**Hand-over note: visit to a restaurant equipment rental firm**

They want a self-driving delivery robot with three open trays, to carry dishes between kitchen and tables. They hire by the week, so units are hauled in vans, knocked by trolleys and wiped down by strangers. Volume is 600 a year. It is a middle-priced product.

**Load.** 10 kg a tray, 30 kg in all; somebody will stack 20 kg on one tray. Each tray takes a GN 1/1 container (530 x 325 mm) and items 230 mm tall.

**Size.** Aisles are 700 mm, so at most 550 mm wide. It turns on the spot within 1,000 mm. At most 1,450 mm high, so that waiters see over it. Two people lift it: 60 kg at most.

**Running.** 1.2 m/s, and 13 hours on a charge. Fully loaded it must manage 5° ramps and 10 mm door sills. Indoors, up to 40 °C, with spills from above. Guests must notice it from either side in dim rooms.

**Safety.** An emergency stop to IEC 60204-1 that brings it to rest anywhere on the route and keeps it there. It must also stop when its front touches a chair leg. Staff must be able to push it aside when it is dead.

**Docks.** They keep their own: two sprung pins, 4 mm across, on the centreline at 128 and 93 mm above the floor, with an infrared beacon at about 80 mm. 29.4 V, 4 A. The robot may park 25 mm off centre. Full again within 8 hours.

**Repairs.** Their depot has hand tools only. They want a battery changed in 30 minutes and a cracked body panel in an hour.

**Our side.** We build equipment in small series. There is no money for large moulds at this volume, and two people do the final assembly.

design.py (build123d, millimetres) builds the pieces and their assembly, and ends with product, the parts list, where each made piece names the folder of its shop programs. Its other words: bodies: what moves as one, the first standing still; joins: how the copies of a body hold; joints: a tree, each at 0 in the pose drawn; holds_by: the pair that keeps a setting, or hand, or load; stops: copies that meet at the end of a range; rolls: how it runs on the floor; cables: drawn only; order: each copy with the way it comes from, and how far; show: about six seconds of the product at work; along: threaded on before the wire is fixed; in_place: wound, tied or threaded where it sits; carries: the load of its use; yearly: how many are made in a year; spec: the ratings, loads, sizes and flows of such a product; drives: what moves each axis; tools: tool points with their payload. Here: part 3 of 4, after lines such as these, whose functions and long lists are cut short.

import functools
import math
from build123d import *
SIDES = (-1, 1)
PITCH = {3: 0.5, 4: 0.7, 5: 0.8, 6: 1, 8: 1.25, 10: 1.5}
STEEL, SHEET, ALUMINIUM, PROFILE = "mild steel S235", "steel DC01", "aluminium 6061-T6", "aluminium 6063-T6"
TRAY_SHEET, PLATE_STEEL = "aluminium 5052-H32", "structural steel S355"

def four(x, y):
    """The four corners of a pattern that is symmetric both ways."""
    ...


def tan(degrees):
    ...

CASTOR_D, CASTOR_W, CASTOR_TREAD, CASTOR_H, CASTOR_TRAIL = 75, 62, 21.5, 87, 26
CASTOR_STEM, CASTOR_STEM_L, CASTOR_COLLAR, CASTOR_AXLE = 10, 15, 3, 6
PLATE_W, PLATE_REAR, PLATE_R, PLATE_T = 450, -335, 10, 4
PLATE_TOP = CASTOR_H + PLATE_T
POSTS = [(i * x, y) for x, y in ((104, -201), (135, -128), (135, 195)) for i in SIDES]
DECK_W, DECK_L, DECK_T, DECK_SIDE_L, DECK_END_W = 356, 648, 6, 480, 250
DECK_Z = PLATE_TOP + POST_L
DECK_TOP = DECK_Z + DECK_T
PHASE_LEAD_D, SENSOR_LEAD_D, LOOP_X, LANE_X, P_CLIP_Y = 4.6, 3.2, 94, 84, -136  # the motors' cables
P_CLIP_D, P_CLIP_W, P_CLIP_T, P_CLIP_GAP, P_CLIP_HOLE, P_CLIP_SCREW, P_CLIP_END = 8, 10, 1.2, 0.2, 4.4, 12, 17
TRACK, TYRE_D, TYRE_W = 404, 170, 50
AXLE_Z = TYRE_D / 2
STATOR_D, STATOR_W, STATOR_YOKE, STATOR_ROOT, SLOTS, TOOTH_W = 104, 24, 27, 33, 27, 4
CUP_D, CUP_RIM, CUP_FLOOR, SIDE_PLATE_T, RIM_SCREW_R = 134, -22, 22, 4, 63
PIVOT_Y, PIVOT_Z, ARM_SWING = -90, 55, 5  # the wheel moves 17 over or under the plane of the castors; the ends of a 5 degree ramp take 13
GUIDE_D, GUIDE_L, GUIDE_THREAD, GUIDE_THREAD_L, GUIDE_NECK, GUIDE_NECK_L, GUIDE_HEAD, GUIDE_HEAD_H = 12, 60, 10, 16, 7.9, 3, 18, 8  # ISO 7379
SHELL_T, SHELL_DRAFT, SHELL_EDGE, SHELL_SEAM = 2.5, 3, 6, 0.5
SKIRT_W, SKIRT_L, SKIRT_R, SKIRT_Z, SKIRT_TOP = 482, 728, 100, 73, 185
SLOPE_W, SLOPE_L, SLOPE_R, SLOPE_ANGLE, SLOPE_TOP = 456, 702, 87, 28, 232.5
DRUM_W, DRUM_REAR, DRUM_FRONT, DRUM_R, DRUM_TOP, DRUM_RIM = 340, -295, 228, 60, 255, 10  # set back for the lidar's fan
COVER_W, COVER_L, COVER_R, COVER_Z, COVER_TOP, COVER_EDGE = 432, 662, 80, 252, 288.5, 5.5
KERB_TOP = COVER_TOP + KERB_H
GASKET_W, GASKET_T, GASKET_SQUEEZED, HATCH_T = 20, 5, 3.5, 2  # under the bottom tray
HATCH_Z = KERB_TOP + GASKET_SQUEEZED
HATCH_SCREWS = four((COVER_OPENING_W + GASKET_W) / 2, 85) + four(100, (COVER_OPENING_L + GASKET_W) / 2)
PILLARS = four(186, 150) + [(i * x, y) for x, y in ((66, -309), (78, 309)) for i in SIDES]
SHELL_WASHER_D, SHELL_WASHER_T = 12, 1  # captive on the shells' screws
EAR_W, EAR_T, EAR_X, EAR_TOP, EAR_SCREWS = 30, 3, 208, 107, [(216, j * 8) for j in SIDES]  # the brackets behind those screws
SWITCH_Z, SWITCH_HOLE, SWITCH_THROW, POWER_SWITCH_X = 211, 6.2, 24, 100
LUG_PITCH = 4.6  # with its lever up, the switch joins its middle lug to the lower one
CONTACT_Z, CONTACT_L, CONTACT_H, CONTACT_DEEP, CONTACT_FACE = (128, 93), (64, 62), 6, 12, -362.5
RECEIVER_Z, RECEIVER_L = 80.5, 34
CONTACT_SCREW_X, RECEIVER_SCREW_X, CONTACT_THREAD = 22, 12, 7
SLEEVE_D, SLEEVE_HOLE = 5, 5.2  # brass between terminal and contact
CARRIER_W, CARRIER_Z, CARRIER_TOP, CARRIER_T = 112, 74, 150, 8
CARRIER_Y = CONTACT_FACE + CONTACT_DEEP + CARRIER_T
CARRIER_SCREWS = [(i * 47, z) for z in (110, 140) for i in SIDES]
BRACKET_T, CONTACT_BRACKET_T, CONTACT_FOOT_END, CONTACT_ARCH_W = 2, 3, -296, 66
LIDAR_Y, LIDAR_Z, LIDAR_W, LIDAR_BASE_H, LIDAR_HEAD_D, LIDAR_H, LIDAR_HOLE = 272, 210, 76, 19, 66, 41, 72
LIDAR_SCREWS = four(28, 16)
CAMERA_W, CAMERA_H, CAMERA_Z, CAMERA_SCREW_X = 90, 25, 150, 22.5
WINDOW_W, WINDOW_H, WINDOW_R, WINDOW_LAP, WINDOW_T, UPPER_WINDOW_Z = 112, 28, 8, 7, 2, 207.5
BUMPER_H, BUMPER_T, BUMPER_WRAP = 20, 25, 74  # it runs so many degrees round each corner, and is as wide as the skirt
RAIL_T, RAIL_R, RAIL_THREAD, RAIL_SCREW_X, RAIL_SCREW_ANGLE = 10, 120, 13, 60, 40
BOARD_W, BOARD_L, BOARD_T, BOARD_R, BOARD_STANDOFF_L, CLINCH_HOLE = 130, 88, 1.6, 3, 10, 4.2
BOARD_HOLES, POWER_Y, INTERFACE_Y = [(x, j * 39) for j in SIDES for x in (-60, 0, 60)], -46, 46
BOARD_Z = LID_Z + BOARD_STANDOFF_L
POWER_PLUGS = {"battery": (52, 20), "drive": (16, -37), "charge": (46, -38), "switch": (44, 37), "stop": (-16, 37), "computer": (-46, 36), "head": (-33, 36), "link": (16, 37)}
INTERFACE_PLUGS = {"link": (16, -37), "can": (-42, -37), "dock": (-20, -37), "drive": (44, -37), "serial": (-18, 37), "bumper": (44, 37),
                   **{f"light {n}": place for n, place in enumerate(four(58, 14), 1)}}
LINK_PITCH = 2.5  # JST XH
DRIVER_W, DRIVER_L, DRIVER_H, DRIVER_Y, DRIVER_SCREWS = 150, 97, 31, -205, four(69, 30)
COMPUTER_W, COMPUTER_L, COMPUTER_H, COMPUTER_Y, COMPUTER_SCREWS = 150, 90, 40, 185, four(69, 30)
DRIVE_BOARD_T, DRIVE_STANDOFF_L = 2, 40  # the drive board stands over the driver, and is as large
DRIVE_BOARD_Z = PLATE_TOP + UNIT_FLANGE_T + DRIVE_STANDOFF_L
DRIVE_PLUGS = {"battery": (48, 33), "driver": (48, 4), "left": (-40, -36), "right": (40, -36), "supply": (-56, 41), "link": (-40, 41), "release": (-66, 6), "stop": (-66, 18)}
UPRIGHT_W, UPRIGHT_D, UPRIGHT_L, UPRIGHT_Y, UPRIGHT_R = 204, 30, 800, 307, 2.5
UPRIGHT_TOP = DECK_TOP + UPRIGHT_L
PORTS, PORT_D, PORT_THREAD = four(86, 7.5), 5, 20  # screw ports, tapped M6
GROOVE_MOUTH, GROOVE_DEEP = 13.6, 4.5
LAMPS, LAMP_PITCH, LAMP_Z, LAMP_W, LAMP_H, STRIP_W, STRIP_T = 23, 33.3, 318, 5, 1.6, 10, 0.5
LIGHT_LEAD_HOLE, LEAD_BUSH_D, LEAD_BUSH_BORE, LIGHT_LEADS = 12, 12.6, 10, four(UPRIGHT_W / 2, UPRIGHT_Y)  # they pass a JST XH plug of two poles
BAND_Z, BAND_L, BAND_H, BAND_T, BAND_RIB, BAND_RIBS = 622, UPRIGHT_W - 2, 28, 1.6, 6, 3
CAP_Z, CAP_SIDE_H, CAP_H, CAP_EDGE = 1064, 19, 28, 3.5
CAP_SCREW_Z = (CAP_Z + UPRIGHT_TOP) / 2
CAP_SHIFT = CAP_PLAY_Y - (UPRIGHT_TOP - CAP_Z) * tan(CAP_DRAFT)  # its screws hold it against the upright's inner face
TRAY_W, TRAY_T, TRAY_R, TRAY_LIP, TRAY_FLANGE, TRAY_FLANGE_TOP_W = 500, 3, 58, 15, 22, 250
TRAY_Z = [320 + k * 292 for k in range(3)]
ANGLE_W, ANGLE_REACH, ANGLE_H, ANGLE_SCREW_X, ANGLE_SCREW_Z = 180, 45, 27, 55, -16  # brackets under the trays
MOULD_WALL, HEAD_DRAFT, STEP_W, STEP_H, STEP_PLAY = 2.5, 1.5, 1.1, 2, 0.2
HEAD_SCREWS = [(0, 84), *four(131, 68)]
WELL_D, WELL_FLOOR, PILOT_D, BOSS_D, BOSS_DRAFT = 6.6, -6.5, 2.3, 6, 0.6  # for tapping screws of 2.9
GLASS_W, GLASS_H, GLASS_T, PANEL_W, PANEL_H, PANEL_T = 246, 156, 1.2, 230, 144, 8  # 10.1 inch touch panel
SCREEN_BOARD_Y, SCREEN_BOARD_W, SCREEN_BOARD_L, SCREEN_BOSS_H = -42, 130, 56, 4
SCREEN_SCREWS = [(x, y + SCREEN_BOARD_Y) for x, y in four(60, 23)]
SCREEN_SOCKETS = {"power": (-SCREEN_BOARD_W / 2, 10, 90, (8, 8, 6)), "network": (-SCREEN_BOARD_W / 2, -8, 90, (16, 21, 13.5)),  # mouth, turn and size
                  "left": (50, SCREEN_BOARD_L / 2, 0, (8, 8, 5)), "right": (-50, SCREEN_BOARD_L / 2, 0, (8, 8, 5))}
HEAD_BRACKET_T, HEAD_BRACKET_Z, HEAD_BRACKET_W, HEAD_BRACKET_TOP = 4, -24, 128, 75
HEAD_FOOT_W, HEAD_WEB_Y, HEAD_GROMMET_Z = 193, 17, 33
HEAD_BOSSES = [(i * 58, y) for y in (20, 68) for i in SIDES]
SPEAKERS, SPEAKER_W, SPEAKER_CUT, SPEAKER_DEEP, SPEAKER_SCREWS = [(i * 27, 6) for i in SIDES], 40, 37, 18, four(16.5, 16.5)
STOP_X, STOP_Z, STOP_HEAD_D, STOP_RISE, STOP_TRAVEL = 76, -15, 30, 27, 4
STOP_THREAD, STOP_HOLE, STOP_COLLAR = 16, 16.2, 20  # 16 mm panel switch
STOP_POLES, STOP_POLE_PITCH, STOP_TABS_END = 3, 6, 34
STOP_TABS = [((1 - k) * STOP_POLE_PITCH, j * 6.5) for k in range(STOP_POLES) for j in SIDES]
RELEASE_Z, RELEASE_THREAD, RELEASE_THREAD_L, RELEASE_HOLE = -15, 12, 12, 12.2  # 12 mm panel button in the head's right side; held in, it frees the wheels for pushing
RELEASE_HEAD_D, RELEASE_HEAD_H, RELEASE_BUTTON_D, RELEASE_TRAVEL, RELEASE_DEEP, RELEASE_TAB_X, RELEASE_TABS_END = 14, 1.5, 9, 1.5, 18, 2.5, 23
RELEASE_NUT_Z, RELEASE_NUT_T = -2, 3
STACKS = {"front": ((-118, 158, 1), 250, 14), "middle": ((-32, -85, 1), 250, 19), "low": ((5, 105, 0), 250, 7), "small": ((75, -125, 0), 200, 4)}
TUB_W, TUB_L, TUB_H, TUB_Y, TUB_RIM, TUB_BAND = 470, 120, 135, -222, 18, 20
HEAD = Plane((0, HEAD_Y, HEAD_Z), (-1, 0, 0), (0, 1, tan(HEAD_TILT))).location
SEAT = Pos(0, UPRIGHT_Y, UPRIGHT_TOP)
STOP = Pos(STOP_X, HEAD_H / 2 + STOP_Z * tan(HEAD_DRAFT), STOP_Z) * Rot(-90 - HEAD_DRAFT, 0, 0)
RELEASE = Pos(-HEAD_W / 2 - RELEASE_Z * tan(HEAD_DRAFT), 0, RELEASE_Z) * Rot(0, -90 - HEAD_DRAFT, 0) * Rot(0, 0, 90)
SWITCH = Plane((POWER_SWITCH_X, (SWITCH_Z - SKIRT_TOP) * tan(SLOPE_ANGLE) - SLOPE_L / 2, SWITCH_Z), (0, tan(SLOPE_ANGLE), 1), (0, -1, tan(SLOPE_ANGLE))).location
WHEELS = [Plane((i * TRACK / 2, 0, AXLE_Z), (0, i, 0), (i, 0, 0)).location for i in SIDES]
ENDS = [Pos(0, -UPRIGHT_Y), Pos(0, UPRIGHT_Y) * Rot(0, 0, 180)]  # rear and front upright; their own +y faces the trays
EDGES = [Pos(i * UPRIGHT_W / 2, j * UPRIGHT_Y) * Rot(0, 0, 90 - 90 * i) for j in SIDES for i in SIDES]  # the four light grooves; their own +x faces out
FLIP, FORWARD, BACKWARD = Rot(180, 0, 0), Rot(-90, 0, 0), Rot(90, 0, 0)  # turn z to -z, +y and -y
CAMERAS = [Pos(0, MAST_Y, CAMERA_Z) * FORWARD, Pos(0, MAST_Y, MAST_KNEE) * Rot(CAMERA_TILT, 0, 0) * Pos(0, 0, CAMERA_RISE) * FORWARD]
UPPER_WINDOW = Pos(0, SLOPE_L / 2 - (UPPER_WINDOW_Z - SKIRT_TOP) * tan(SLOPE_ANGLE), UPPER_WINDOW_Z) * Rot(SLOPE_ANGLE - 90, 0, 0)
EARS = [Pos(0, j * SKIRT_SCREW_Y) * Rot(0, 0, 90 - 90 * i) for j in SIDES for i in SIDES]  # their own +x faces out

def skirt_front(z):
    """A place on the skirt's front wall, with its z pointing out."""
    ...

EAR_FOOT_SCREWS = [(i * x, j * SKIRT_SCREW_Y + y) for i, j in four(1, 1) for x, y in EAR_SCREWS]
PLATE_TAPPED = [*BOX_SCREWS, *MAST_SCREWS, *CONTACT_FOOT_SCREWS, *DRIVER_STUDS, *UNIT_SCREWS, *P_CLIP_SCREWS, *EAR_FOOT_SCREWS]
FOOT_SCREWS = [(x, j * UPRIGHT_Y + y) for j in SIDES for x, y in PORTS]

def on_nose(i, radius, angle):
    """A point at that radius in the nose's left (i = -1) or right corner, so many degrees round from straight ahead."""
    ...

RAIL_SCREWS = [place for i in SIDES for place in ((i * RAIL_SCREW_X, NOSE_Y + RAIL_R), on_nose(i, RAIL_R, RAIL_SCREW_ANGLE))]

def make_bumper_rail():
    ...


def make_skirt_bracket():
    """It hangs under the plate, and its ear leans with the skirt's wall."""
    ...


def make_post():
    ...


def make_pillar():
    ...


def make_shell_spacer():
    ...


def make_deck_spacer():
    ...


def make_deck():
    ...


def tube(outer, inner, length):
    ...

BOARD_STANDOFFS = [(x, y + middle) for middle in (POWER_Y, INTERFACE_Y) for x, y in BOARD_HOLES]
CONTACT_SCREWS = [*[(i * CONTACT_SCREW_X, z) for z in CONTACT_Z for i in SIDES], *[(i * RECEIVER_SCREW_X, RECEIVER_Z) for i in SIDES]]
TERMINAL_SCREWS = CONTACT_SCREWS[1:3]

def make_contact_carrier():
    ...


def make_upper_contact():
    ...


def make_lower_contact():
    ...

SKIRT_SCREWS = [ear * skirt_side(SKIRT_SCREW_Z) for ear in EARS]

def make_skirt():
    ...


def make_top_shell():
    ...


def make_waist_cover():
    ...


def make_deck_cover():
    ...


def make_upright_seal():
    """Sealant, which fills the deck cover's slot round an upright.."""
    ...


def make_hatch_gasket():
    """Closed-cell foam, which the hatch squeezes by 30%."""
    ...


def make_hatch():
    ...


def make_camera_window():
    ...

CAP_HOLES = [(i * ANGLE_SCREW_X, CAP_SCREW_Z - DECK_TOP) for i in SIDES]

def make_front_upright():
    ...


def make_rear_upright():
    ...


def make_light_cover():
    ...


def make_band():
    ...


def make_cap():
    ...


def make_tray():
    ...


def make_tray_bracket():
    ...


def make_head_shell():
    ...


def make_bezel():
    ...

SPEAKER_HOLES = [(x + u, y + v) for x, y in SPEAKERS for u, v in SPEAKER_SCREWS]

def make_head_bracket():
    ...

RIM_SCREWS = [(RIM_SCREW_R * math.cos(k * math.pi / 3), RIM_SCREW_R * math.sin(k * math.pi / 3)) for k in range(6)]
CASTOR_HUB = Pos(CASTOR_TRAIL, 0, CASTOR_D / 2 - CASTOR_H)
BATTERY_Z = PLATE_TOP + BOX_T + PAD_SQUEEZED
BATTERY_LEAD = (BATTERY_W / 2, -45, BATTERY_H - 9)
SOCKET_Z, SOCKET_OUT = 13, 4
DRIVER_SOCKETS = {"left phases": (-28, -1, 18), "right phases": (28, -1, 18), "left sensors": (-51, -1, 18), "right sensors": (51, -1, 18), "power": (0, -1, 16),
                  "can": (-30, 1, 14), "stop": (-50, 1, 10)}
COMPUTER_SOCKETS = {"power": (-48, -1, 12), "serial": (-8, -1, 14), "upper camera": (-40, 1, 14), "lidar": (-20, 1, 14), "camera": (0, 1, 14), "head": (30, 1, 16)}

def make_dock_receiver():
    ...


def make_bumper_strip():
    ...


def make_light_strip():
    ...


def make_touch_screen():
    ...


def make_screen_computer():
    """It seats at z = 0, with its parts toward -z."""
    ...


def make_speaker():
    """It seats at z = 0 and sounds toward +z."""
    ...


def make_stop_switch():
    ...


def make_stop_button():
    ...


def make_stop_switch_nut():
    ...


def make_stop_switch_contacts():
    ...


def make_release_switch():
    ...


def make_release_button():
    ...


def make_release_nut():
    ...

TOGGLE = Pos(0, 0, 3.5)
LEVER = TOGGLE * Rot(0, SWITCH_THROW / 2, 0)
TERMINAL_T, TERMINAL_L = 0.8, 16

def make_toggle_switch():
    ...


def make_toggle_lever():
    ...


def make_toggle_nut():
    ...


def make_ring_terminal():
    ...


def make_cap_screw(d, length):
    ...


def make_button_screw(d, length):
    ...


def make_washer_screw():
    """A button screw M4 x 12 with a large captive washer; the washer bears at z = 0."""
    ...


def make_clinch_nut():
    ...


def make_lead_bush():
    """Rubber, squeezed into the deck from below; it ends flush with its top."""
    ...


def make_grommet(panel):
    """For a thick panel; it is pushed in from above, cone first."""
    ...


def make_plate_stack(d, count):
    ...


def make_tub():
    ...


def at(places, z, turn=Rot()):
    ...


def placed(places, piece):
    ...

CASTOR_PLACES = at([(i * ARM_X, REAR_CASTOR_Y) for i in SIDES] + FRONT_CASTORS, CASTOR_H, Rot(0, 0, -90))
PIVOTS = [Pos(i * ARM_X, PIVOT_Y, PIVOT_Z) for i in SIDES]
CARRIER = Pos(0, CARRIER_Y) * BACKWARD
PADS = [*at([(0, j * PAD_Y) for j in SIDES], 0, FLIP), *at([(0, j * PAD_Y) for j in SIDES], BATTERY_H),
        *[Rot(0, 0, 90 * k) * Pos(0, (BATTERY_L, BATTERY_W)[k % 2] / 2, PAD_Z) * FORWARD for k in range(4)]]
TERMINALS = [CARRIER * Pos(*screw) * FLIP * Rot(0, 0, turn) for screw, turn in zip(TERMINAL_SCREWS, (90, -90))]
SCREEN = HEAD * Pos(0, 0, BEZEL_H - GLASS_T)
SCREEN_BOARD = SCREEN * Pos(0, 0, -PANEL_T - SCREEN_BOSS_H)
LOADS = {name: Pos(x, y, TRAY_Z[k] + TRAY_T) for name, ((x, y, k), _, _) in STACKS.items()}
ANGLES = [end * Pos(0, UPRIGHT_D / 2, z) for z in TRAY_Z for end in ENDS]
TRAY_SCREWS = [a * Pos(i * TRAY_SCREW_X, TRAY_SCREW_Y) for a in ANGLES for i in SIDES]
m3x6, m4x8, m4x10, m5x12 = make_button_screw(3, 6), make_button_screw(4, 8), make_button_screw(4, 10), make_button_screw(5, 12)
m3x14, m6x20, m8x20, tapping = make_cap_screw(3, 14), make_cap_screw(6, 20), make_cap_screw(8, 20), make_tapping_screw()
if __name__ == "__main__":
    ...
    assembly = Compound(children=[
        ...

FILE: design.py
        CARRIER * make_contact_carrier(),  # Contact carrier-1
        *placed([CARRIER * p for p in at(CARRIER_SCREWS, -CONTACT_BRACKET_T, FLIP)], make_cap_screw(3, 10)),  # Carrier screw
        CARRIER * Pos(0, CONTACT_Z[0], CARRIER_T) * make_upper_contact(),  # Upper charging contact-1
        CARRIER * Pos(0, CONTACT_Z[1], CARRIER_T) * make_lower_contact(),  # Lower charging contact-1
        CARRIER * Pos(0, RECEIVER_Z, CARRIER_T) * make_dock_receiver(),  # Dock receiver-1
        *placed([CARRIER * p for p in at(TERMINAL_SCREWS, 0)], tube(SLEEVE_D, 3.2, CARRIER_T)),  # Terminal sleeve
        *placed(TERMINALS, make_ring_terminal()),  # Ring terminal
        *placed([CARRIER * Pos(*screw, -TERMINAL_T * (screw in TERMINAL_SCREWS)) * FLIP for screw in CONTACT_SCREWS], m3x14),  # Contact screw
        *placed(at(POSTS, PLATE_TOP), make_post()),  # Post
        *placed(at(POSTS, CASTOR_H, FLIP) + at(POSTS, DECK_TOP), m8x20),  # Post screw
        *placed(at(PILLARS, PLATE_TOP), make_pillar()),  # Pillar
        *placed(at(PILLARS, CASTOR_H, FLIP), make_cap_screw(6, 16)),  # Pillar screw
        Pos(0, 0, PLATE_TOP) * make_bumper_rail(),  # Bumper rail-1
        *placed(at(RAIL_SCREWS, CASTOR_H, FLIP), make_button_screw(5, 16)),  # Rail screw
        Pos(0, 0, PLATE_TOP) * make_bumper_strip(),  # Bumper strip-1
        *placed([ear * Pos(0, 0, CASTOR_H - EAR_T) for ear in EARS], make_skirt_bracket()),  # Skirt bracket
        *placed(at(EAR_FOOT_SCREWS, CASTOR_H - EAR_T, FLIP), m4x8),  # Skirt bracket screw
        make_skirt(),  # Skirt-1
        *placed([w * Pos(0, 0, -SHELL_T - WINDOW_T) for w in (skirt_front(CAMERA_Z), UPPER_WINDOW)], make_camera_window()),  # Camera window
        *placed(at(PILLARS, SKIRT_TOP), make_shell_spacer()),  # Shell spacer
        make_top_shell(),  # Top shell-1
        SWITCH * make_toggle_switch(),  # Switch-1

        SWITCH * LEVER * make_toggle_lever(),  # Switch lever-1
        SWITCH * make_toggle_nut(),  # Switch nut-1
        make_waist_cover(),  # Waist cover-1
        *placed(at(PILLARS, SLOPE_TOP + SHELL_T) + SKIRT_SCREWS, make_washer_screw()),  # Shell screw
        Pos(0, 0, DECK_Z) * make_deck(),  # Deck-1
        Pos(0, UPRIGHT_Y, DECK_Z) * make_grommet(DECK_T),  # Grommet-1
        *placed(at(LIGHT_LEADS, DECK_Z), make_lead_bush()),  # Cable bush
        ENDS[0] * Pos(0, 0, DECK_TOP) * make_rear_upright(),  # Rear upright-1
        ENDS[1] * Pos(0, 0, DECK_TOP) * make_front_upright(),  # Front upright-1
        *placed(at(FOOT_SCREWS, DECK_Z, FLIP) + [SEAT * p for p in at(PORTS, HEAD_BRACKET_T)], m6x20),  # Upright screw
        *placed(at(HATCH_SCREWS, DECK_TOP), make_deck_spacer()),  # Deck spacer
        make_deck_cover(),  # Deck cover-1
        *placed([end * Pos(0, 0, COVER_TOP) for end in ENDS], make_upright_seal()),  # Upright seal
        Pos(0, 0, KERB_TOP) * make_hatch_gasket(),  # Hatch gasket-1
        Pos(0, 0, HATCH_Z) * make_hatch(),  # Hatch-1
        *placed(at(HATCH_SCREWS, HATCH_Z + HATCH_T), m4x10),  # Hatch screw
        *placed([e * Pos(-GROOVE_DEEP, 0, LAMP_Z) for e in EDGES], make_light_strip()),  # LED strip
        *placed([e * Pos(0, 0, DECK_TOP) for e in EDGES], make_light_cover()),  # Light cover
        *placed(ANGLES, make_tray_bracket()),  # Tray bracket
        *placed([s * Pos(0, 0, -BRACKET_T) * FLIP for s in TRAY_SCREWS], make_clinch_nut()),  # Tray nut
        *placed([a * Pos(i * ANGLE_SCREW_X, BRACKET_T, ANGLE_SCREW_Z) * FORWARD for a in ANGLES for i in SIDES], m5x12),  # Tray bracket screw
        *placed([Pos(0, 0, z) for z in TRAY_Z], make_tray()),  # Tray
        *placed([s * Pos(0, 0, TRAY_T) for s in TRAY_SCREWS], m5x12),  # Tray screw
        Plane((0, -UPRIGHT_Y - UPRIGHT_D / 2 - BAND_T, BAND_Z), (0, -1, 0), (-1, 0, 0)).location * make_band(),  # Ribbed band-1
        ENDS[0] * Pos(0, -CAP_SHIFT, CAP_Z) * make_cap(),  # Cap-1
        *placed([ENDS[0] * Pos(x, UPRIGHT_D / 2 + MOULD_WALL + 0.12, CAP_SCREW_Z) * FORWARD for x, _ in CAP_HOLES], m4x10),  # Cap screw
        HEAD * make_head_shell(),  # Head shell-1
        SEAT * make_head_bracket(),  # Head bracket-1
        *placed([SEAT, SEAT * Pos(0, HEAD_WEB_Y, HEAD_GROMMET_Z) * FORWARD], make_grommet(HEAD_BRACKET_T)),  # Head grommet
        *placed([HEAD * p for p in at(HEAD_BOSSES, HEAD_BRACKET_Z + HEAD_BRACKET_T) + at(HEAD_SCREWS, WELL_FLOOR, FLIP)], tapping),  # Head screw
        *placed([HEAD * p for p in at(SPEAKERS, HEAD_BRACKET_Z, FLIP)], make_speaker()),  # Speaker
        *placed([HEAD * p for p in at(SPEAKER_HOLES, HEAD_BRACKET_Z - 0.8, FLIP)], m3x6),  # Speaker screw
        HEAD * STOP * make_stop_switch(),  # Emergency stop switch-1
        HEAD * STOP * make_stop_button(),  # Emergency stop button-1
        HEAD * STOP * Pos(0, 0, -MOULD_WALL - 4) * make_stop_switch_nut(),  # Emergency stop nut-1
        HEAD * STOP * make_stop_switch_contacts(),  # Emergency stop contacts-1
        HEAD * RELEASE * make_release_switch(),  # Release switch-1
        HEAD * RELEASE * make_release_button(),  # Release button-1
        HEAD * RELEASE * Pos(0, 0, -MOULD_WALL - RELEASE_NUT_Z) * make_release_nut(),  # Release nut-1
        HEAD * make_bezel(),  # Bezel-1
        SCREEN * make_touch_screen(),  # Touch screen-1
        SCREEN_BOARD * make_screen_computer(),  # Screen computer-1
        *placed([SCREEN_BOARD * p for p in at(SCREEN_SCREWS, -BOARD_T, FLIP)], m3x6),  # Screen screw
        LOADS["front"] * make_plate_stack(*STACKS["front"][1:]),  # Dinner plates-1
        LOADS["middle"] * make_plate_stack(*STACKS["middle"][1:]),  # Tall dinner plates-1
        LOADS["low"] * make_plate_stack(*STACKS["low"][1:]),  # Soup plates-1
        LOADS["small"] * make_plate_stack(*STACKS["small"][1:]),  # Side plates-1
        Pos(0, TUB_Y, TRAY_Z[2] + TRAY_T) * make_tub(),  # Tub-1
    ])


# ---------------------------------------------------------------- cables


def cable(d, colour, *corners, moving=None):
    """A cable along corners, rounded to 3.6 diameters. moving is (body, count) if its first points ride on another body than the chassis."""
    points = [c.position if isinstance(c, Location) else Vector(c) for c in corners]
    ways = [(b - a).normalized() for a, b in zip(points, points[1:])]
    marks = [(points[0], ways[0])]
    for corner, before, after in zip(points[1:], ways, ways[1:]):
        reach = max(3.6 * d * tan(before.get_angle(after) / 2), d)
        marks += [(corner - before * reach, before), (corner + after * reach, after)]
    body, count = moving or ("chassis", 0)
    return {"d": d, "finish": f"{colour} plastic", "through": [[body if k < count else "chassis", [round(v, 2) for v in place], [round(v, 3) for v in way]]
                                                               for k, (place, way) in enumerate([*marks, (points[-1], ways[-1])])]}


def wires(d, colours, *corners, step=(1, 1, 0), tails=None):
    """Single wires side by side along one way, a step of their own diameter apart; tails are the last corners of each, where they part."""
    points = [c.position if isinstance(c, Location) else Vector(c) for c in corners]
    return [cable(d, colour, *[p + Vector(step) * (1.1 * d * (k - (len(colours) - 1) / 2)) for p in points], *(tails[k] if tails else ()))
            for k, colour in enumerate(colours)]


def plug(name, rise, pin=0, row=0):
    """A plug's pad on one of the boards, and the corner over it; pin and row are a pole's distances from the plug's middle."""
    board, _, name = name.partition(" ")
    plugs, middle, top = {"power": (POWER_PLUGS, POWER_Y, BOARD_Z + BOARD_T), "interface": (INTERFACE_PLUGS, INTERFACE_Y, BOARD_Z + BOARD_T),
                          "drive": (DRIVE_PLUGS, DRIVER_Y, DRIVE_BOARD_Z + DRIVE_BOARD_T)}[board]
    return [(plugs[name][0] + pin, plugs[name][1] + middle + row, top + z) for z in (0, rise)]


def link(start, end, height, pin=0):
    """From one board's plug up to that height, across, and down to another's."""
    (a, _), (b, _) = plug(start, 0, pin), plug(end, 0, pin)
    return [a, (*a[:2], height), (*b[:2], height), b]


def socket(name, out, rise=0, pin=0):
    """The way into a socket of the driver or the computer: from rise above it, to out before it, to its mouth."""
    device, _, name = name.partition(" ")
    (x, side, _), middle, length = (DRIVER_SOCKETS[name], DRIVER_Y, DRIVER_L) if device == "driver" else (COMPUTER_SOCKETS[name], COMPUTER_Y, COMPUTER_L)
    y, z = middle + side * (length / 2 + SOCKET_OUT), PLATE_TOP + SOCKET_Z
    return [(x + pin, y + side * out, z + rise)] * (rise > 0) + [(x + pin, y + side * out, z), (x + pin, y, z)]


def riser(x, aside=0):
    """Over the lidar, through the deck's grommet, up the front upright, and through the head bracket's foot to the height of its web's grommet; aside gives a second layer."""
    return [(x, DRUM_FRONT - 40, UNDER_DECK + aside), (x, UPRIGHT_Y - aside, UNDER_DECK + aside), (x, UPRIGHT_Y - aside, IN_HEAD + aside)]


def stop_tab(n, out):
    return [HEAD * STOP * Pos(*STOP_TABS[n], -STOP_TABS_END - run) for run in (out, 0)]


def release_tab(i, out):
    return [HEAD * RELEASE * Pos(i * RELEASE_TAB_X, 0, -RELEASE_TABS_END - run) for run in (out, 0)]


def screen_socket(name, out):
    x, y, turn, size = SCREEN_SOCKETS[name]
    return [SCREEN_BOARD * Pos(x, SCREEN_BOARD_Y + y, -BOARD_T - size[2] / 2) * Rot(0, 0, turn) * Pos(0, run) for run in (out, 0)]


def in_head(*points):
    return [HEAD * Pos(*p) for p in points]


def light_lead(n, i, j):
    x, (pad, over) = i * (UPRIGHT_W / 2 - GROOVE_DEEP / 2), plug(f"interface light {n}", 22)
    return wires(1.3, PAIR, (x, j * UPRIGHT_Y, LAMP_Z - LAMP_PITCH / 2), (x, j * UPRIGHT_Y, UNDER_DECK + 1), (x, j * 260, UNDER_DECK + 1), (i * 80, j * 225, UNDER_DECK + 1),
                 (i * 80, *over[1:]), over, pad, step=(-0.7 * i * j, 1, 0))


def motor_leads(i, hand, wheel):
    """Both cables leave the hollow axle side by side, with slack for the arm's swing up to the clip."""
    arm, clipped = f"{hand} arm", PLATE_TOP + P_CLIP_T + P_CLIP_D / 2
    phases, sensors = ([(i * (TRACK / 2 - 9), aside, AXLE_Z), (i * LOOP_X, aside, AXLE_Z), (i * LOOP_X, aside, 140 + aside), (i * LOOP_X, -60, 140 + aside),
                        (i * LANE_X, P_CLIP_Y + 26, clipped + aside), (i * LANE_X, P_CLIP_Y - 26, clipped + aside)] for aside in (SENSOR_LEAD_D / 2, -PHASE_LEAD_D / 2))
    (pad, over), (before, mouth) = plug(f"drive {hand}", 42, row=2.85), socket(f"driver {hand} sensors", 24)
    return [cable(PHASE_LEAD_D, "black", *phases, (i * LANE_X, *over[1:]), over, pad, moving=(arm, 2)),
            cable(PHASE_LEAD_D, "black", *plug(f"drive {hand}", 34, row=-2.85), *socket(f"driver {hand} phases", 26, 67)),
            cable(SENSOR_LEAD_D, "grey", *sensors, (i * LANE_X, DRIVER_Y - 45, OVER_DRIVER), (*before[:2], OVER_DRIVER + 4), before, mouth, moving=(arm, 2)),
            cable(2, "yellow", *[wheel * Pos(r, -1, z) for r, z in ((2, -9), (13, -9), (22, -14.2), (STATOR_ROOT - 1, -14.2))], moving=(arm, 9)),
            cable(1.5, "grey", *[wheel * Pos(*p) for p in ((2, 1.2, -9), (13, 1.2, -9), (25, 8, -16.5))], moving=(arm, 9))]


PAIR = ("red", "black")
UNDER_DECK, BEHIND_LID, OVER_DRIVER, BUMPER_Z = DRUM_TOP + 3.5, -124, PLATE_TOP + DRIVER_H + 4, PLATE_TOP + BUMPER_H / 2
IN_HEAD, BEFORE_WEB = UPRIGHT_TOP + HEAD_GROMMET_Z, UPRIGHT_Y + HEAD_WEB_Y + 17
TERMINAL_ENDS = [[t * Pos(TERMINAL_L + run, 0, 2.45) for run in (0, 11)] for t in TERMINALS]
LUGS = [[SWITCH * Pos(x, 0, -SHELL_T - z) for z in (27, 15)] for x in (0, -LUG_PITCH)]
OUTLET_X, OUTLET_Y, OUTLET_Z = BATTERY_LEAD[0] + 2, BATTERY_LEAD[1], BATTERY_Z + BATTERY_LEAD[2]

# Rails
#   25.9 V, 30 A at peak and 10 A rated, drives: battery, with its own protection, through the drive board's 30 A fuse and 30 A relay to the motor driver;
#     4 mm2 wire and XT60 plugs. The relay closes only when a resistor has charged the driver to 90%, and the interface board reads the voltage behind it.
#   25.9 V, 2 A, logic: battery's second lead, through the 10 A fuse of the power board; 1.5 mm2 wire and an XT60 plug.
#   29.4 V, 4 A, charge: from the two contacts through a 7 A fuse and a diode; 1.5 mm2 wire and an XT30 plug.
#   12 V, 2.4 A: converter behind the main switch and a 4 A fuse, for the computer with its lidar and cameras (16 W), and for screen and speakers (13 W).
#   5 V, 1.7 A: converter, for lights, interface board and dock receiver; 0.34 mm2 wire and XH plugs. Lidar and both cameras take 5 V, 0.4 A each from the computer's USB.
# Stop, category 1 of IEC 60204-1
#   The stop button's first contact goes by wire to the driver's quick-stop input and to a timer on the drive board; the second tells the interface board.
#   The driver stops the robot at 1.5 m/s2, in 0.8 s from full speed, and holds it until the drives are cut.
#   2.4 s after the press the timer drops the main relay and the precharge, whatever the wheels and the software do. Neither closes again while the button is down.
#   The interface board can only cut the drives sooner, as it does on a level floor once the robot stands. After a stop it enables them only on a command from the screen.
#   Whenever the drives are cut or the supply fails, six transistors short the windings: 270 N at 1 m/s, as far as the tyres grip.
#   That stops the robot in 0.7 m on the level; on 5 degrees it creeps at 0.2 m/s, after an emergency stop too. Without the battery the motors themselves feed their gates, and it is 0.4 m/s.
#   The release button lifts the short only while it is held, and needs no supply. It lies in series with the stop button's third contact, which overrides it.
# Loads and inputs
#   Hub motors, 15 A at peak: motor driver, by way of the drive board's plugs. Their Hall sensors and encoders: motor driver.
#   Motor driver, drive board, lights, bumper (read with its end resistor), dock receiver and the stop button's second contact: interface board.
#   Lidar, depth cameras, interface board and screen computer: computer. Touch screen and speakers: screen computer. There is no fan.
# The plugs on the cables' ends, and the ties that bundle the fixed cables, are not drawn
CABLES = [
    *[cable(2.4, colour, (OUTLET_X, OUTLET_Y + 10 + 3 * i, OUTLET_Z), (86 - 2 * i, OUTLET_Y + 10 + 3 * i, OUTLET_Z), (86 - 2 * i, *over[1:]), over, pad)
      for i, colour in ((1, "red"), (-1, "black")) for pad, over in [plug("power battery", 34 - 4 * i, 3.6 * i)]],  # battery to the power board
    *[cable(3.4, colour, (OUTLET_X, OUTLET_Y - 9 - 4 * i, OUTLET_Z), (92 - 3 * i, OUTLET_Y - 9 - 4 * i, OUTLET_Z), (92 - 3 * i, BEHIND_LID, over[2]), over, pad)
      for i, colour in ((1, "red"), (-1, "black")) for pad, over in [plug("drive battery", 40 + 3 * i, -3.6 * i)]],  # battery to the drive board
    *[cable(3.4, colour, *plug("drive driver", 48, -3.6 * i), *socket("driver power", 16, 81, -4 * i)) for i, colour in ((1, "red"), (-1, "black"))],  # motor driver's supply
    cable(3, "orange", *link("power drive", "drive supply", 204)),  # switched supply and the stop button's loop, 3 cores
    cable(3, "brown", *link("interface drive", "drive link", 226)),  # enable, the driver's voltage and the release button, 4 cores
    *wires(1.3, ("orange", "black"), *plug("drive stop", 22), *socket("driver stop", 18, 55), step=(1, 0, 0)),  # quick stop
    *[cable(2.4, colour, *end, (20 + 3 * i, -300, end[1].position.Z), (20 + 3 * i, -268, OVER_DRIVER), (over[0], BEHIND_LID, OVER_DRIVER), (over[0], BEHIND_LID, over[2]), over, pad)
      for i, colour, end in zip((1, -1), ("red", "black"), TERMINAL_ENDS) for pad, over in [plug("power charge", 22, 2.5 * i)]],  # charging contacts
    *[lead for i, hand, wheel in zip(SIDES, ("left", "right"), WHEELS) for lead in motor_leads(i, hand, wheel)],  # phases, Hall sensors and encoder
    *wires(1.5, PAIR, *plug("power switch", 20), (60, -9, 202), (72, -9, 188), (72, -70, 188), (LANE_X, -170, 200), (LANE_X, -250, 200), tails=LUGS),  # main switch
    *[cable(1.6, colour, *link("power link", "interface link", 204, (k - 2.5) * LINK_PITCH))
      for k, colour in enumerate(("black", "black", "red", "yellow", "white", "grey"))],  # between the boards, pin to pin
    cable(3, "violet", *plug("interface can", 34), (-42, BEHIND_LID, 216), *socket("driver can", 28)),  # CAN, 3 cores
    *wires(2.2, PAIR, *plug("power computer", 26), (-46, 116, 208), *socket("computer power", 20), step=(1.6, 0, 0)),  # computer's supply
    cable(3, "grey", *plug("interface serial", 22), (-18, 118, 204), *socket("computer serial", 18)),  # serial line, 3 cores
    cable(3, "black", (0, LIDAR_Y - LIDAR_W / 2 - SOCKET_OUT, LIDAR_Z + 8), (0, 208, LIDAR_Z + 8), (-20, 208, 145), *socket("computer lidar", 16, 41)),  # lidar, USB
    cable(4, "black", CAMERAS[0] * Pos(0, 0, -SOCKET_OUT), (0, 280, CAMERA_Z), *socket("computer camera", 46)),  # lower camera, USB
    cable(4, "black", *[CAMERAS[1] * Pos(0, 0, -run) for run in (SOCKET_OUT, 30)], *socket("computer upper camera", 36, 56)),  # upper camera, USB
    *wires(1, ("red", "yellow", "black"), CARRIER * Pos(0, RECEIVER_Z, CARRIER_T), (0, CARRIER_Y + 6, RECEIVER_Z), (0, CARRIER_Y + 6, 100), (-14, -300, 100), (-14, -268, OVER_DRIVER),
          (-24, BEHIND_LID, OVER_DRIVER), (-24, BEHIND_LID, 206), *plug("interface dock", 24)[::-1], step=(1, 0, 0)),  # dock receiver
    *wires(1.5, PAIR, *[(*on_nose(1, RAIL_R + RAIL_T, BUMPER_WRAP + turn), BUMPER_Z) for turn in (0, 6)], (200, 250, BUMPER_Z), (100, 235, BUMPER_Z), (100, 110, BUMPER_Z), (100, 100, 204),
           *plug("interface bumper", 22)[::-1], step=(0.7, 0, 0.7)),  # bumper
    *[wire for n, (i, j) in enumerate(four(1, 1), 1) for wire in light_lead(n, i, j)],  # lights
    # The screen's leads lie in loops, so that they are plugged in with the bezel held 150 before the shell
    *wires(1.6, PAIR, *plug("power head", 48), (5, 120, 236), *riser(5), (5, BEFORE_WEB, IN_HEAD), *in_head((-98, -74, -26), (-98, 45, -28), (-82, 45, -6)), *screen_socket("power", 17),
           step=(1, 0.7, 0.7)),  # screen's supply
    cable(3.5, "blue", *socket("computer head", 18, 50)[::-1], (30, 130, 154), (1.4, 130, UNDER_DECK), *riser(1.4), (1.4, BEFORE_WEB, IN_HEAD),
          *in_head((-108, -78, -20), (-108, -40, -30), (-108, 56, -30), (-92, 56, -9)), *screen_socket("network", 27)),  # network
    *wires(1.3, ("red", "orange", "yellow", "black"), *plug("power stop", 40), (-12, 120, 228), *riser(-3.5), (-3.5, BEFORE_WEB - 6, IN_HEAD),
           HEAD * Pos(STOP_X, -72, STOP_Z), step=(1, 0, 0), tails=[stop_tab(n, 26) for n in range(4)]),  # two contacts of the stop button
    *wires(1.3, ("violet", "white"), *plug("drive release", 95), (-30, 120, 240), *riser(-2, 3), (-2, BEFORE_WEB - 2, IN_HEAD + 3), step=(1, 0, 0),
           tails=[[HEAD * Pos(STOP_X - 14, -66, STOP_Z + 4), *stop_tab(5, 26)], [HEAD * Pos(-100, -64, RELEASE_Z + 3), *release_tab(1, 7)]]),  # to its third, and to the release button
    cable(1.3, "violet", *stop_tab(4, 12)[::-1], *in_head((50, 38, -17), (-112, 38, -17)), *release_tab(-1, 7)),  # between those two
    *[wire for i, name in ((1, "left"), (-1, "right"))
      for wire in wires(1, PAIR, *screen_socket(name, 86)[::-1], *in_head((i * 20, 72, -10), (i * 20, 35, -12), (i * 47, 28, -13), (i * 43, 6, -16)))],  # speakers
]

# ---------------------------------------------------------------- product


def named(name, *numbers):
    return [f"{name}-{n}" for n in numbers]


def every(name, last, first=1):
    return named(name, *range(first, last + 1))


def made(folder, material, finish, **more):
    return {"folder": folder, "material": material, "finish": finish, **more}


def unit(name, material, finish, grams, **more):
    return {"bought": name, "material": material, "finish": finish, "grams": grams, **more}


def thread(d, start, end, male=False, pitch=None):
    return {"male": male, "d": d, "pitch": pitch or PITCH[d], "from": list(start), "to": list(end)}


def tapped(places, d, start, end):
    return [thread(d, (x, y, start), (x, y, end)) for x, y in places]


def put(copies, way=(0, 0, 1), travel=300):
    return {"put": [copies] if isinstance(copies, str) else copies, "from": list(way), "travel": travel}


def along(copies, *moves):
    """A way in of several straight moves, each (place, distance) along that place's z."""
    return {"put": copies, "path": [[round(distance * v, 3) for v in direction(place)] for place, distance in moves]}


def first(*copies):
    return {"put": list(copies)}


def point(place):
    return [round(v, 2) for v in place.position]


def direction(place):
    return [round(v, 4) for v in place.z_axis.direction]


WHITE, WHITE_PAINT, BLACK_PAINT = "#f2f2ee plastic", "#f2f2ee paint", "black paint"
MOTOR = "hub servo motor 6.5 inch, 24 V 150 W, 5 N m rated, 12 N m peak, with Hall sensors and encoder 4096"
CASTOR = "grey twin-wheel stem castor, wheels of 75, 87 high, stem M10, 75 kg"
LIDAR = "lidar 360 degrees, 20 m, 5 V 2 W"
TOGGLE_SWITCH = "miniature toggle switch, one pole, bush M6 x 0.75, 30 V 3 A"
STOP_SWITCH = "emergency stop switch for a 16 hole, red mushroom of 30, latching, 3 NC, 30 V 2 A"
RELEASE_SWITCH = "panel push button 12 mm, momentary, flush, 2 A"
HAND = {1: "left", 2: "right"}
CORNER = {1: "rear left", 2: "rear right", 3: "front left", 4: "front right"}
BELOW, FRONT, REAR, RIGHT = (0, 0, -1), (0, 1, 0), (0, -1, 0), (1, 0, 0)
FACING, BEHIND, ABOVE_HEAD, INTO_HEAD = direction(HEAD), direction(HEAD * FLIP), direction(HEAD * STOP), direction(HEAD * STOP * FLIP)


def motor_fixed(k):
    return [f"Motor {name}-{k}" for name in ("axle", "stator", "windings", "Hall board")] + named("Motor bearing inner ring", 2 * k - 1, 2 * k)


def motor_turning(k):
    return [f"Motor {name}-{k}" for name in ("rotor magnets", "rotor cup", "side plate", "encoder ring")] + [
        *named("Motor bearing outer ring", 2 * k - 1, 2 * k), *every("Motor screw", 6 * k, 6 * k - 5), f"Tyre-{k}"]


def drive_unit(k):
    """One side's arm, buffers and motor, in the order of their assembly."""
    out, pair = (SIDES[k - 1], 0, 0), (2 * k - 1, 2 * k)
    return [
        {"group": f"{HAND[k]} fork", "steps": [first(f"Pivot fork-{k}"), put([f"Fork dowel-{k}", f"Diamond pin-{k}"], travel=20)]},
        {"group": f"{HAND[k]} swing", "steps": [first(f"Suspension arm-{k}"), put(f"Pivot bush-{2 * k - 1}", (-1, 0, 0), 20), put(f"Pivot bush-{2 * k}", RIGHT, 20),
                                               put(f"@{HAND[k]} fork", travel=80), put(f"Pivot pin-{k}", out, 80), put(named("Pivot clip", *pair), FRONT, 20)]},
        {"put": [f"@{HAND[k]} swing"], "path": [[0, 0, -6], [120 * out[0], 0, 0]]},  # it is slid in from the side, then the dowels go home
        put(every("Fork screw", 4 * k, 4 * k - 3), travel=30), put(f"Buffer-{k}", FRONT, 40),
        {"group": f"{HAND[k]} guide", "steps": [first(f"Guide screw-{k}"), put(f"Buffer-{k + 2}", BELOW, 90)]},
        put(f"@{HAND[k]} guide"), put(f"Guide nut-{k}", BELOW, 30),  # 15 N m, with thread lock
        put([*motor_fixed(k), *motor_turning(k)], BELOW, 200), put(f"Clamp plate-{k}", BELOW, 40), put(every("Clamp screw", 4 * k, 4 * k - 3), BELOW, 30),
        put(f"P-clip-{k}", travel=20), put(f"P-clip screw-{k}", travel=20),
    ]


def brackets_on(k):
    return [step for n, way in ((2 * k - 1, FRONT), (2 * k, REAR))
            for step in (put(f"@tray bracket {n}", way, 20), put(named("Tray bracket screw", 2 * n - 1, 2 * n), way, 60))]


def tray_on(k):
    return [{"put": [f"Tray-{k}"], "path": [[0, 0, 3], [520, 0, 0]]}, put(every("Tray screw", 4 * k, 4 * k - 3), travel=30)]


LOAD = {"Dinner plates-1": 2, "Tall dinner plates-1": 2, "Soup plates-1": 1, "Side plates-1": 1, "Tub-1": 3}  # and the tray that each stands on

product = {
    "name": "Restaurant delivery robot",
    "yearly": 600,
    "pieces": {
        "Bottom plate": made("bottom_plate", PLATE_STEEL, BLACK_PAINT, threads=tapped(PLATE_TAPPED, 4, PLATE_T, 0)),
        "Post": made("post", ALUMINIUM, "aluminium"),
        "Pillar": made("pillar", ALUMINIUM, "aluminium"),
        "Shell spacer": made("shell_spacer", ALUMINIUM, "aluminium"),
        "Deck spacer": made("deck_spacer", ALUMINIUM, "aluminium"),
        "Skirt bracket": made("skirt_bracket", STEEL, "zinc steel"),
        "Bumper rail": made("bumper_rail", PROFILE, "aluminium"),
        "Deck": made("deck", STEEL, BLACK_PAINT),
        "Suspension arm": made("suspension_arm", ALUMINIUM, "aluminium"),
        "Pivot fork": made("pivot_fork", ALUMINIUM, "aluminium"),
        "Pivot pin": made("pivot_pin", "stainless steel 303", "stainless steel"),
        "Clamp plate": made("clamp_plate", STEEL, "zinc steel"),
        "Buffer": made("buffer", "rubber NR", "black rubber"),
        "Battery box": made("battery_box", SHEET, "zinc steel"),
        "Battery lid": made("battery_lid", SHEET, "zinc steel"),
        "Battery pad": made("battery_pad", "foam", "dark grey foam"),
        "Sensor bracket": made("sensor_bracket", SHEET, "zinc steel"),
        "Contact bracket": made("contact_bracket", STEEL, "zinc steel"),
        "Contact carrier": made("contact_carrier", "PC V0", "black plastic"),
        "Upper charging contact": made("upper_charging_contact", "brass C360", "brass"),
        "Lower charging contact": made("lower_charging_contact", "brass C360", "brass"),
        "Power board": made("power_board", "FR4", "green"),
        "Interface board": made("interface_board", "FR4", "green"),
        "Drive board": made("drive_board", "FR4", "green"),
        "Skirt": made("skirt", "ABS", WHITE),
        "Top shell": made("top_shell", "ABS", WHITE),
        "Waist cover": made("waist_cover", "ABS", "black plastic"),
        "Deck cover": made("deck_cover", "ABS", WHITE),
        "Hatch": made("hatch", TRAY_SHEET, WHITE_PAINT),
        "Hatch gasket": made("hatch_gasket", "foam", "dark grey foam"),
        "Camera window": made("camera_window", "acrylic", "clear"),
        "Rear upright": made("rear_upright", PROFILE, WHITE_PAINT),
        "Front upright": made("front_upright", PROFILE, WHITE_PAINT),
        "Light cover": made("light_cover", "PC", "clear blue"),
        "Ribbed band": made("ribbed_band", PROFILE, WHITE_PAINT),
        "Cap": made("cap", "ABS", WHITE),
        "Tray": made("tray", TRAY_SHEET, WHITE_PAINT),
        "Tray bracket": made("tray_bracket", SHEET, WHITE_PAINT),
        "Head shell": made("head_shell", "ABS", WHITE),
        "Bezel": made("bezel", "ABS", WHITE),
        "Head bracket": made("head_bracket", STEEL, "zinc steel"),
        "Motor axle": unit(MOTOR, "steel", "steel", 120),
        "Motor stator": unit(MOTOR, "electrical steel", "steel", 700),
        "Motor windings": unit(MOTOR, "copper", "copper", 380),
        "Motor Hall board": unit(MOTOR, "FR4", "green plastic", 6),
        "Motor bearing inner ring": unit(MOTOR, "bearing steel", "steel", 10),
        "Motor bearing outer ring": unit(MOTOR, "bearing steel", "steel", 20),
        "Motor rotor magnets": unit(MOTOR, "neodymium magnets in a steel ring", "nickel", 430),
        "Motor rotor cup": unit(MOTOR, "aluminium", "black aluminium", 500, threads=tapped(RIM_SCREWS, 4, CUP_RIM, CUP_RIM + 9)),
        "Motor side plate": unit(MOTOR, "aluminium", "black aluminium", 160),
        "Motor encoder ring": unit(MOTOR, "bonded ferrite", "black plastic", 6),
        "Motor screw": unit(MOTOR, "zinc steel", "zinc steel", 1.2, threads=[thread(4, (0, 0, 0), (0, 0, -10), True)]),
        "Tyre": unit(MOTOR, "rubber", "black rubber", 470),
        "Castor stem": unit(CASTOR, "zinc steel", "zinc steel", 35, threads=[thread(CASTOR_STEM, (0, 0, 0), (0, 0, CASTOR_STEM_L), True)]),
        "Castor hood": unit(CASTOR, "PA6", "grey plastic", 67),
        "Castor wheel": unit(CASTOR, "PA6 with a polyurethane tread", "grey plastic", 51),
        "Battery": unit("lithium-ion battery 25.9 V 20.8 Ah, 40 A, with protection board, thermistor and two leads", "lithium cells in shrink sleeve", "blue plastic", 3200),
        "Motor driver": unit("two-channel servo driver for hub motors, 24 V, 15 A a channel, CAN, with a quick-stop input", "aluminium", "black aluminium", 450),
        "Computer": unit("navigation computer, fanless, 12 V 10 W", "aluminium", "dark grey paint", 520),
        "Lidar": unit(LIDAR, "PC", "black plastic", 130, threads=tapped(LIDAR_SCREWS, 3, 0, 6)),
        "Lidar window": unit(LIDAR, "PC", "black plastic", 60),
        "Depth camera": unit("stereo depth camera, USB, 5 V 2 W", "aluminium", "aluminium", 72, threads=tapped([(i * CAMERA_SCREW_X, 0) for i in SIDES], 3, 0, 6)),
        "Dock receiver": unit("infrared docking receiver, 5 V", "PC", "#3a3038 plastic", 4, threads=tapped([(i * RECEIVER_SCREW_X, 0) for i in SIDES], 3, 0, CONTACT_THREAD + 1)),
        "Bumper strip": unit("safety edge 20 x 25 with an end resistor of 8k2, self-adhesive", "rubber EPDM", "grey rubber", 160),
        "Upright seal": unit("adhesive sealant for plastics and paint, white", "MS polymer", WHITE, 2),
        "LED strip": unit("LED strip, blue, 30 lamps a metre, 5 V 2 W, self-adhesive", "flexible circuit", "#1e5aff plastic", 12),
        "Touch screen": unit("touch screen 10.1 inch, 1280 x 800, 3 W", "glass", "black plastic", 380,
                             threads=tapped(SCREEN_SCREWS, 3, -PANEL_T - SCREEN_BOSS_H, 6 - PANEL_T - SCREEN_BOSS_H)),
        "Screen computer": unit("Android computer module with Wi-Fi and amplifier, 12 V 4 W", "FR4", "green plastic", 70),
        "Speaker": unit("loudspeaker with a square frame of 40, 4 ohm, 3 W", "zinc steel", "black paint", 44),

        "Emergency stop switch": unit(STOP_SWITCH, "PA6", "black plastic", 5, threads=[thread(STOP_THREAD, (0, 0, -9.5), (0, 0, -0.5), True, 1)]),
        "Emergency stop button": unit(STOP_SWITCH, "PA6", "red plastic", 6),
        "Emergency stop nut": unit(STOP_SWITCH, "PA6", "grey plastic", 1.5, threads=[thread(STOP_THREAD, (0, 0, 0), (0, 0, 4), False, 1)]),
        "Emergency stop contacts": unit(STOP_SWITCH, "PA6", "grey plastic", 5),
        "Release switch": unit(RELEASE_SWITCH, "stainless steel 304", "stainless steel", 5, threads=[thread(RELEASE_THREAD, (0, 0, 0), (0, 0, -RELEASE_THREAD_L), True, 0.75)]),
        "Release button": unit(RELEASE_SWITCH, "stainless steel 304", "stainless steel", 0.8),
        "Release nut": unit(RELEASE_SWITCH, "brass", "nickel", 1.1, threads=[thread(RELEASE_THREAD, (0, 0, RELEASE_NUT_Z), (0, 0, RELEASE_NUT_Z - RELEASE_NUT_T), False, 0.75)]),
        "Switch": unit(TOGGLE_SWITCH, "brass", "black plastic", 3.5, threads=[thread(6, (0, 0, -SHELL_T), (0, 0, 5.5), True, 0.75)]),
        "Switch lever": unit(TOGGLE_SWITCH, "brass", "black plastic", 0.8),
        "Switch nut": unit("panel nut M6 x 0.75, black", "brass", "blackened steel", 0.4, threads=[thread(6, (0, 0, 0), (0, 0, 1.6), False, 0.75)]),
        "Ring terminal": unit("insulated ring terminal for M3 and 1.5 mm2", "copper, tinned", "tin", 0.7),
        "Terminal sleeve": unit("brass spacer 5 x 3.2 x 8, plain", "brass", "brass", 0.8),
        **{name: unit(f"push-fit rubber grommet for a 20 mm hole, 20 x 15 with a 24 flange, {panel} mm panel", "rubber", "black rubber", 2.5, flexible=True)
           for name, panel in (("Grommet", DECK_T), ("Head grommet", HEAD_BRACKET_T))},
        "Cable bush": unit("flanged rubber cable bush for a 12 hole, bore 10", "rubber", "black rubber", 0.4),
        "P-clip": unit("nylon P-clip 8 mm, 10 wide, M4, black", "PA6", "black plastic", 0.75, flexible=True),
        "Pivot bush": unit("flanged plain bush 10 x 12 x 10, flange 18, plastic", "filled PA6 with solid lubricant", "dark grey plastic", 0.7),
        "Pivot clip": {"bought": "DIN6799 8"},
        **dict.fromkeys(("Castor nut", "Guide nut"), unit("serrated flange nut M10, class 8, zinc plated, DIN 6923", "steel", "zinc steel", 13, threads=[thread(10, (0, 0, 0), (0, 0, 10))])),
        "Guide screw": unit("shoulder screw 12 x 60, M10, ISO 7379, 12.9", "steel", "blackened steel", 75.7, threads=[thread(GUIDE_THREAD, (0, 0, -GUIDE_NECK_L), (0, 0, -GUIDE_THREAD_L), True)]),
        "Board standoff": {"bought": "STANDOFF M3x10"},
        "Drive standoff": unit("male-female hexagon standoff M4 x 40 + 8, brass", "brass", "brass", 14.4,
                               threads=[thread(4, (0, 0, 0), (0, 0, -8), True), thread(4, (0, 0, DRIVE_STANDOFF_L), (0, 0, DRIVE_STANDOFF_L - 8))]),
        "Fork dowel": {"bought": "ISO2338 5x12"},
        "Diamond pin": unit("locating pin, shank 5 s6 x 8, diamond head 4.96 x 4", "hardened steel", "steel", 1.6),
        "Tray nut": {"bought": "CLINCH M5"},
        "Shell screw": unit("button screw M4 x 12 with a captive washer of 12, zinc plated", "steel", "zinc steel", 2.3, threads=[thread(4, (0, 0, 0), (0, 0, SHELL_WASHER_T - 12), True)]),
        # Screws that clamp metal to metal have a thread-locking patch, which their standard names don't say
        **{f"{name} screw": {"bought": size, "finish": "zinc steel"} for size, names in {
            "ISO7380 M3x6": ("Board", "Lidar", "Camera", "Speaker", "Screen"),
            "ISO4762 M3x10": ("Carrier",),
            "ISO4762 M3x14": ("Contact",),
            "ISO7380 M4x8": ("Battery", "Unit", "Drive board", "Bracket", "Skirt bracket", "P-clip"),
            "ISO7380 M4x10": ("Hatch", "Cap"),
            "ISO7380 M5x12": ("Tray bracket", "Tray"),
            "ISO7380 M5x16": ("Rail",),
            "ISO4762 M6x16": ("Pillar",),
            "ISO4762 M6x20": ("Fork", "Upright"),
            "ISO4762 M6x25": ("Clamp",),
            "ISO4762 M8x20": ("Post",),
            "TAPPING 2.9x13": ("Head",)}.items() for name in names},
        **{name: unit(f"stack of {STACKS[key][2]} plates, {STACKS[key][1]} across", "porcelain", "#e9e2d6 plastic", round(STACKS[key][2] * STACKS[key][1] ** 2 / 125), prop=True)
           for name, key in (("Dinner plates", "front"), ("Tall dinner plates", "middle"), ("Soup plates", "low"), ("Side plates", "small"))},
        "Tub": unit("bussing tub", "PP", "#33353a plastic", 600, prop=True),
    },
    "bodies": {
        "chassis": ["Bottom plate-1"],
        **{f"{HAND[k]} arm": [f"Suspension arm-{k}", *named("Pivot bush", 2 * k - 1, 2 * k), f"Clamp plate-{k}", *motor_fixed(k), *every("Clamp screw", 4 * k, 4 * k - 3),
                              f"Castor stem-{k}"] for k in HAND},
        **{f"{HAND[k]} wheel": motor_turning(k) for k in HAND},
        **{f"{CORNER[k]} castor": [f"Castor hood-{k}"] for k in CORNER},
        **{f"castor wheel {n}": [f"Castor wheel-{n}"] for n in range(1, 9)},
        "stop button": ["Emergency stop button-1"],
        "release button": ["Release button-1"],
        "power lever": ["Switch lever-1"],
    },
    "joins": [
        *[[f"Pivot bush-{n}", f"Suspension arm-{(n + 1) // 2}", "press"] for n in range(1, 5)],  # sold oversize for an H7 seat and drawn as fitted
        *[[f"{pin}-{k}", f"Pivot fork-{k}", "press"] for k in HAND for pin in ("Fork dowel", "Diamond pin")],  # m6 and s6 in H7; the diamond pin, which must not turn, is 0.007 to 0.027 tight
        *[[f"Tray nut-{n}", f"Tray bracket-{(n + 1) // 2}", "press"] for n in range(1, len(TRAY_SCREWS) + 1)],
        *[[f"Buffer-{k + n}", f"Guide screw-{k}", "press"] for k in HAND for n in (0, 2)],  # stretched over the shank
        *[[copy, "Battery lid-1", "press"] for copy in every("Board standoff", len(BOARD_STANDOFFS))],
        *[[pad, "Battery-1", "glue"] for pad in every("Battery pad", len(PADS))],  # self-adhesive
        ["Camera window-1", "Skirt-1", "glue"], ["Camera window-2", "Top shell-1", "glue"], ["Touch screen-1", "Bezel-1", "glue"],  # acrylic foam tape, its thickness not drawn
        ["Bumper strip-1", "Bumper rail-1", "glue"], ["Hatch gasket-1", "Deck cover-1", "glue"],  # self-adhesive
        *[[seal, "Deck cover-1", "glue"] for seal in every("Upright seal", 2)],
        *[[bush, "Deck-1", "press"] for bush in every("Cable bush", 4)],  # rubber, 0.6 over its hole
        ["Ribbed band-1", "Rear upright-1", "glue"],  # the same tape
        *[[f"LED strip-{n}", "Rear upright-1" if n < 3 else "Front upright-1", "glue"] for n in range(1, 5)],  # self-adhesive
        *[[copy, f"Tray-{k}", "rests"] for copy, k in LOAD.items()],
    ],
    "joints": [
        *[{"name": f"{HAND[k]} suspension", "type": "hinge", "on": "chassis", "moves": f"{HAND[k]} arm", "at": point(PIVOTS[k - 1]), "axis": [1, 0, 0], "range": [-ARM_SWING, ARM_SWING],
           "holds_by": "load"} for k in HAND],  # the floor sets it, under wheel and castor
        *[{"name": f"{HAND[k]} wheel", "type": "hinge", "on": f"{HAND[k]} arm", "moves": f"{HAND[k]} wheel", "at": point(WHEELS[k - 1]), "axis": [-1, 0, 0]} for k in HAND],
        *[{"name": f"{CORNER[k]} swivel", "type": "hinge", "on": f"{HAND[k]} arm" if k in HAND else "chassis", "moves": f"{CORNER[k]} castor", "at": point(CASTOR_PLACES[k - 1]), "axis": [0, 0, 1]}
          for k in CORNER],
        *[{"name": f"castor wheel {n}", "type": "hinge", "on": f"{CORNER[(n + 1) // 2]} castor", "moves": f"castor wheel {n}", "at": point(CASTOR_PLACES[(n - 1) // 2] * CASTOR_HUB), "axis": [-1, 0, 0]} for n in range(1, 9)],
        {"name": "stop", "type": "slide", "on": "chassis", "moves": "stop button", "at": point(HEAD * STOP), "axis": INTO_HEAD, "range": [0, STOP_TRAVEL],
         "holds_by": ["Emergency stop switch-1", "Emergency stop button-1"]},
        {"name": "release", "type": "slide", "on": "chassis", "moves": "release button", "at": point(HEAD * RELEASE), "axis": direction(HEAD * RELEASE * FLIP), "range": [0, RELEASE_TRAVEL],
         "holds_by": ["Release switch-1", "Release button-1"]},  # its own spring returns it
        {"name": "power switch", "type": "hinge", "on": "chassis", "moves": "power lever", "at": point(SWITCH * TOGGLE), "axis": direction(SWITCH * BACKWARD),
         "range": [0, SWITCH_THROW], "holds_by": ["Switch-1", "Switch lever-1"]},
    ],
    "stops": [{"joint": f"{HAND[k]} suspension", "at": way * ARM_SWING, "between": [f"Suspension arm-{k}", f"Buffer-{k + 1 + way}"]} for k in HAND for way in SIDES],
    "drives": [{"joint": f"{HAND[k]} wheel", "by": [f"Motor stator-{k}", f"Motor rotor magnets-{k}"], "rated": 5, "peak": 12, "speed": 810} for k in HAND],  # 1.2 m/s
    "rolls": {"along": [0, 1, 0], "wheels": [*[[f"{HAND[k]} wheel", f"Tyre-{k}"] for k in HAND], *[[f"castor wheel {n}", f"Castor wheel-{n}"] for n in range(1, 9)]]},
    "tools": [{"on": f"Tray-{k + 1}", "at": [0, 0, z + TRAY_T], "payload_kg": 10} for k, z in enumerate(TRAY_Z)],
    "carries": [{"on": [tray], "newtons": 200} for tray in every("Tray", 3)],
    "cables": CABLES,
    "order": [
        first("Bottom plate-1"), put(every("Post", len(POSTS))), put(every("Post screw", len(POSTS)), BELOW, 30),
        *drive_unit(1), *drive_unit(2),
        *[put([f"Castor stem-{k}", f"Castor hood-{k}", *named("Castor wheel", 2 * k - 1, 2 * k)], BELOW, 40) for k in CORNER],
        put(every("Castor nut", 2), travel=30),
        {"group": "battery", "steps": [first("Battery-1"), *[put(f"Battery pad-{n}", direction(p), 20) for n, p in enumerate(PADS, 1)]]},
        put("Battery box-1"), put("@battery"),
        {"group": "lid", "steps": [first("Battery lid-1"), put(every("Board standoff", len(BOARD_STANDOFFS)), BELOW, 100)]},
        put("@lid"), put(every("Battery screw", 4)), put(["Power board-1", "Interface board-1"]), put(every("Board screw", len(BOARD_STANDOFFS))),
        put(["Motor driver-1", "Computer-1"]), put(every("Unit screw", 4)), put(every("Drive standoff", 4)), put("Drive board-1"), put(every("Drive board screw", 4)),
        {"group": "sensors", "steps": [first("Sensor bracket-1"), put(["Lidar-1", "Lidar window-1"], travel=50), put(every("Lidar screw", 4), BELOW, 20),
                                       *[step for k, seat in enumerate(CAMERAS, 1) for step in (
                                           put(f"Depth camera-{k}", direction(seat), 40), put(named("Camera screw", 2 * k - 1, 2 * k), direction(seat * FLIP), 40))]]},
        {"group": "contacts", "steps": [first("Contact carrier-1"), put(["Upper charging contact-1", "Lower charging contact-1", "Dock receiver-1"], REAR, 20),
                                        put(every("Terminal sleeve", 2), FRONT, 20), put(every("Ring terminal", 2), FRONT, 20), put(every("Contact screw", 6), FRONT, 30),
                                        put("Contact bracket-1", FRONT, 60), put(every("Carrier screw", 4), FRONT, 60)]},
        put("@sensors"), put("@contacts", REAR, 80), put(every("Bracket screw", 8)),
        put(every("Pillar", 8)), put(every("Pillar screw", 8), BELOW, 20),
        {"group": "bumper", "steps": [first("Bumper rail-1"), put("Bumper strip-1", FRONT, 60)]},
        put("@bumper", travel=30), put(every("Rail screw", 4), BELOW, 20), put(every("Skirt bracket", 4), BELOW, 30), put(every("Skirt bracket screw", 8), BELOW, 20),
        {"group": "skirt", "steps": [first("Skirt-1"), put("Camera window-1", REAR, 30)]},
        {"put": ["@skirt"], "path": [[0, -5, 0], [0, 0, 220]]},  # lowered, then pushed forward over the contacts
        put(every("Shell spacer", 8)), *[put(f"Shell screw-{n}", direction(place), 20) for n, place in enumerate(SKIRT_SCREWS, len(PILLARS) + 1)],
        {"group": "top shell", "steps": [first("Top shell-1"), put("Camera window-2", direction(UPPER_WINDOW * FLIP), 30),
                                         along(["Switch-1", "Switch lever-1"], (SWITCH, -8.2), (SWITCH * LEVER, -20)), along(["Switch nut-1"], (SWITCH, 5.6), (SWITCH * LEVER, 20))]},
        put("@top shell"), put("Waist cover-1"), put(every("Shell screw", 8)),
        *[{"group": f"tray bracket {n}", "steps": [first(f"Tray bracket-{n}"), put(named("Tray nut", 2 * n - 1, 2 * n), BELOW, 20)]} for n in range(1, len(ANGLES) + 1)],
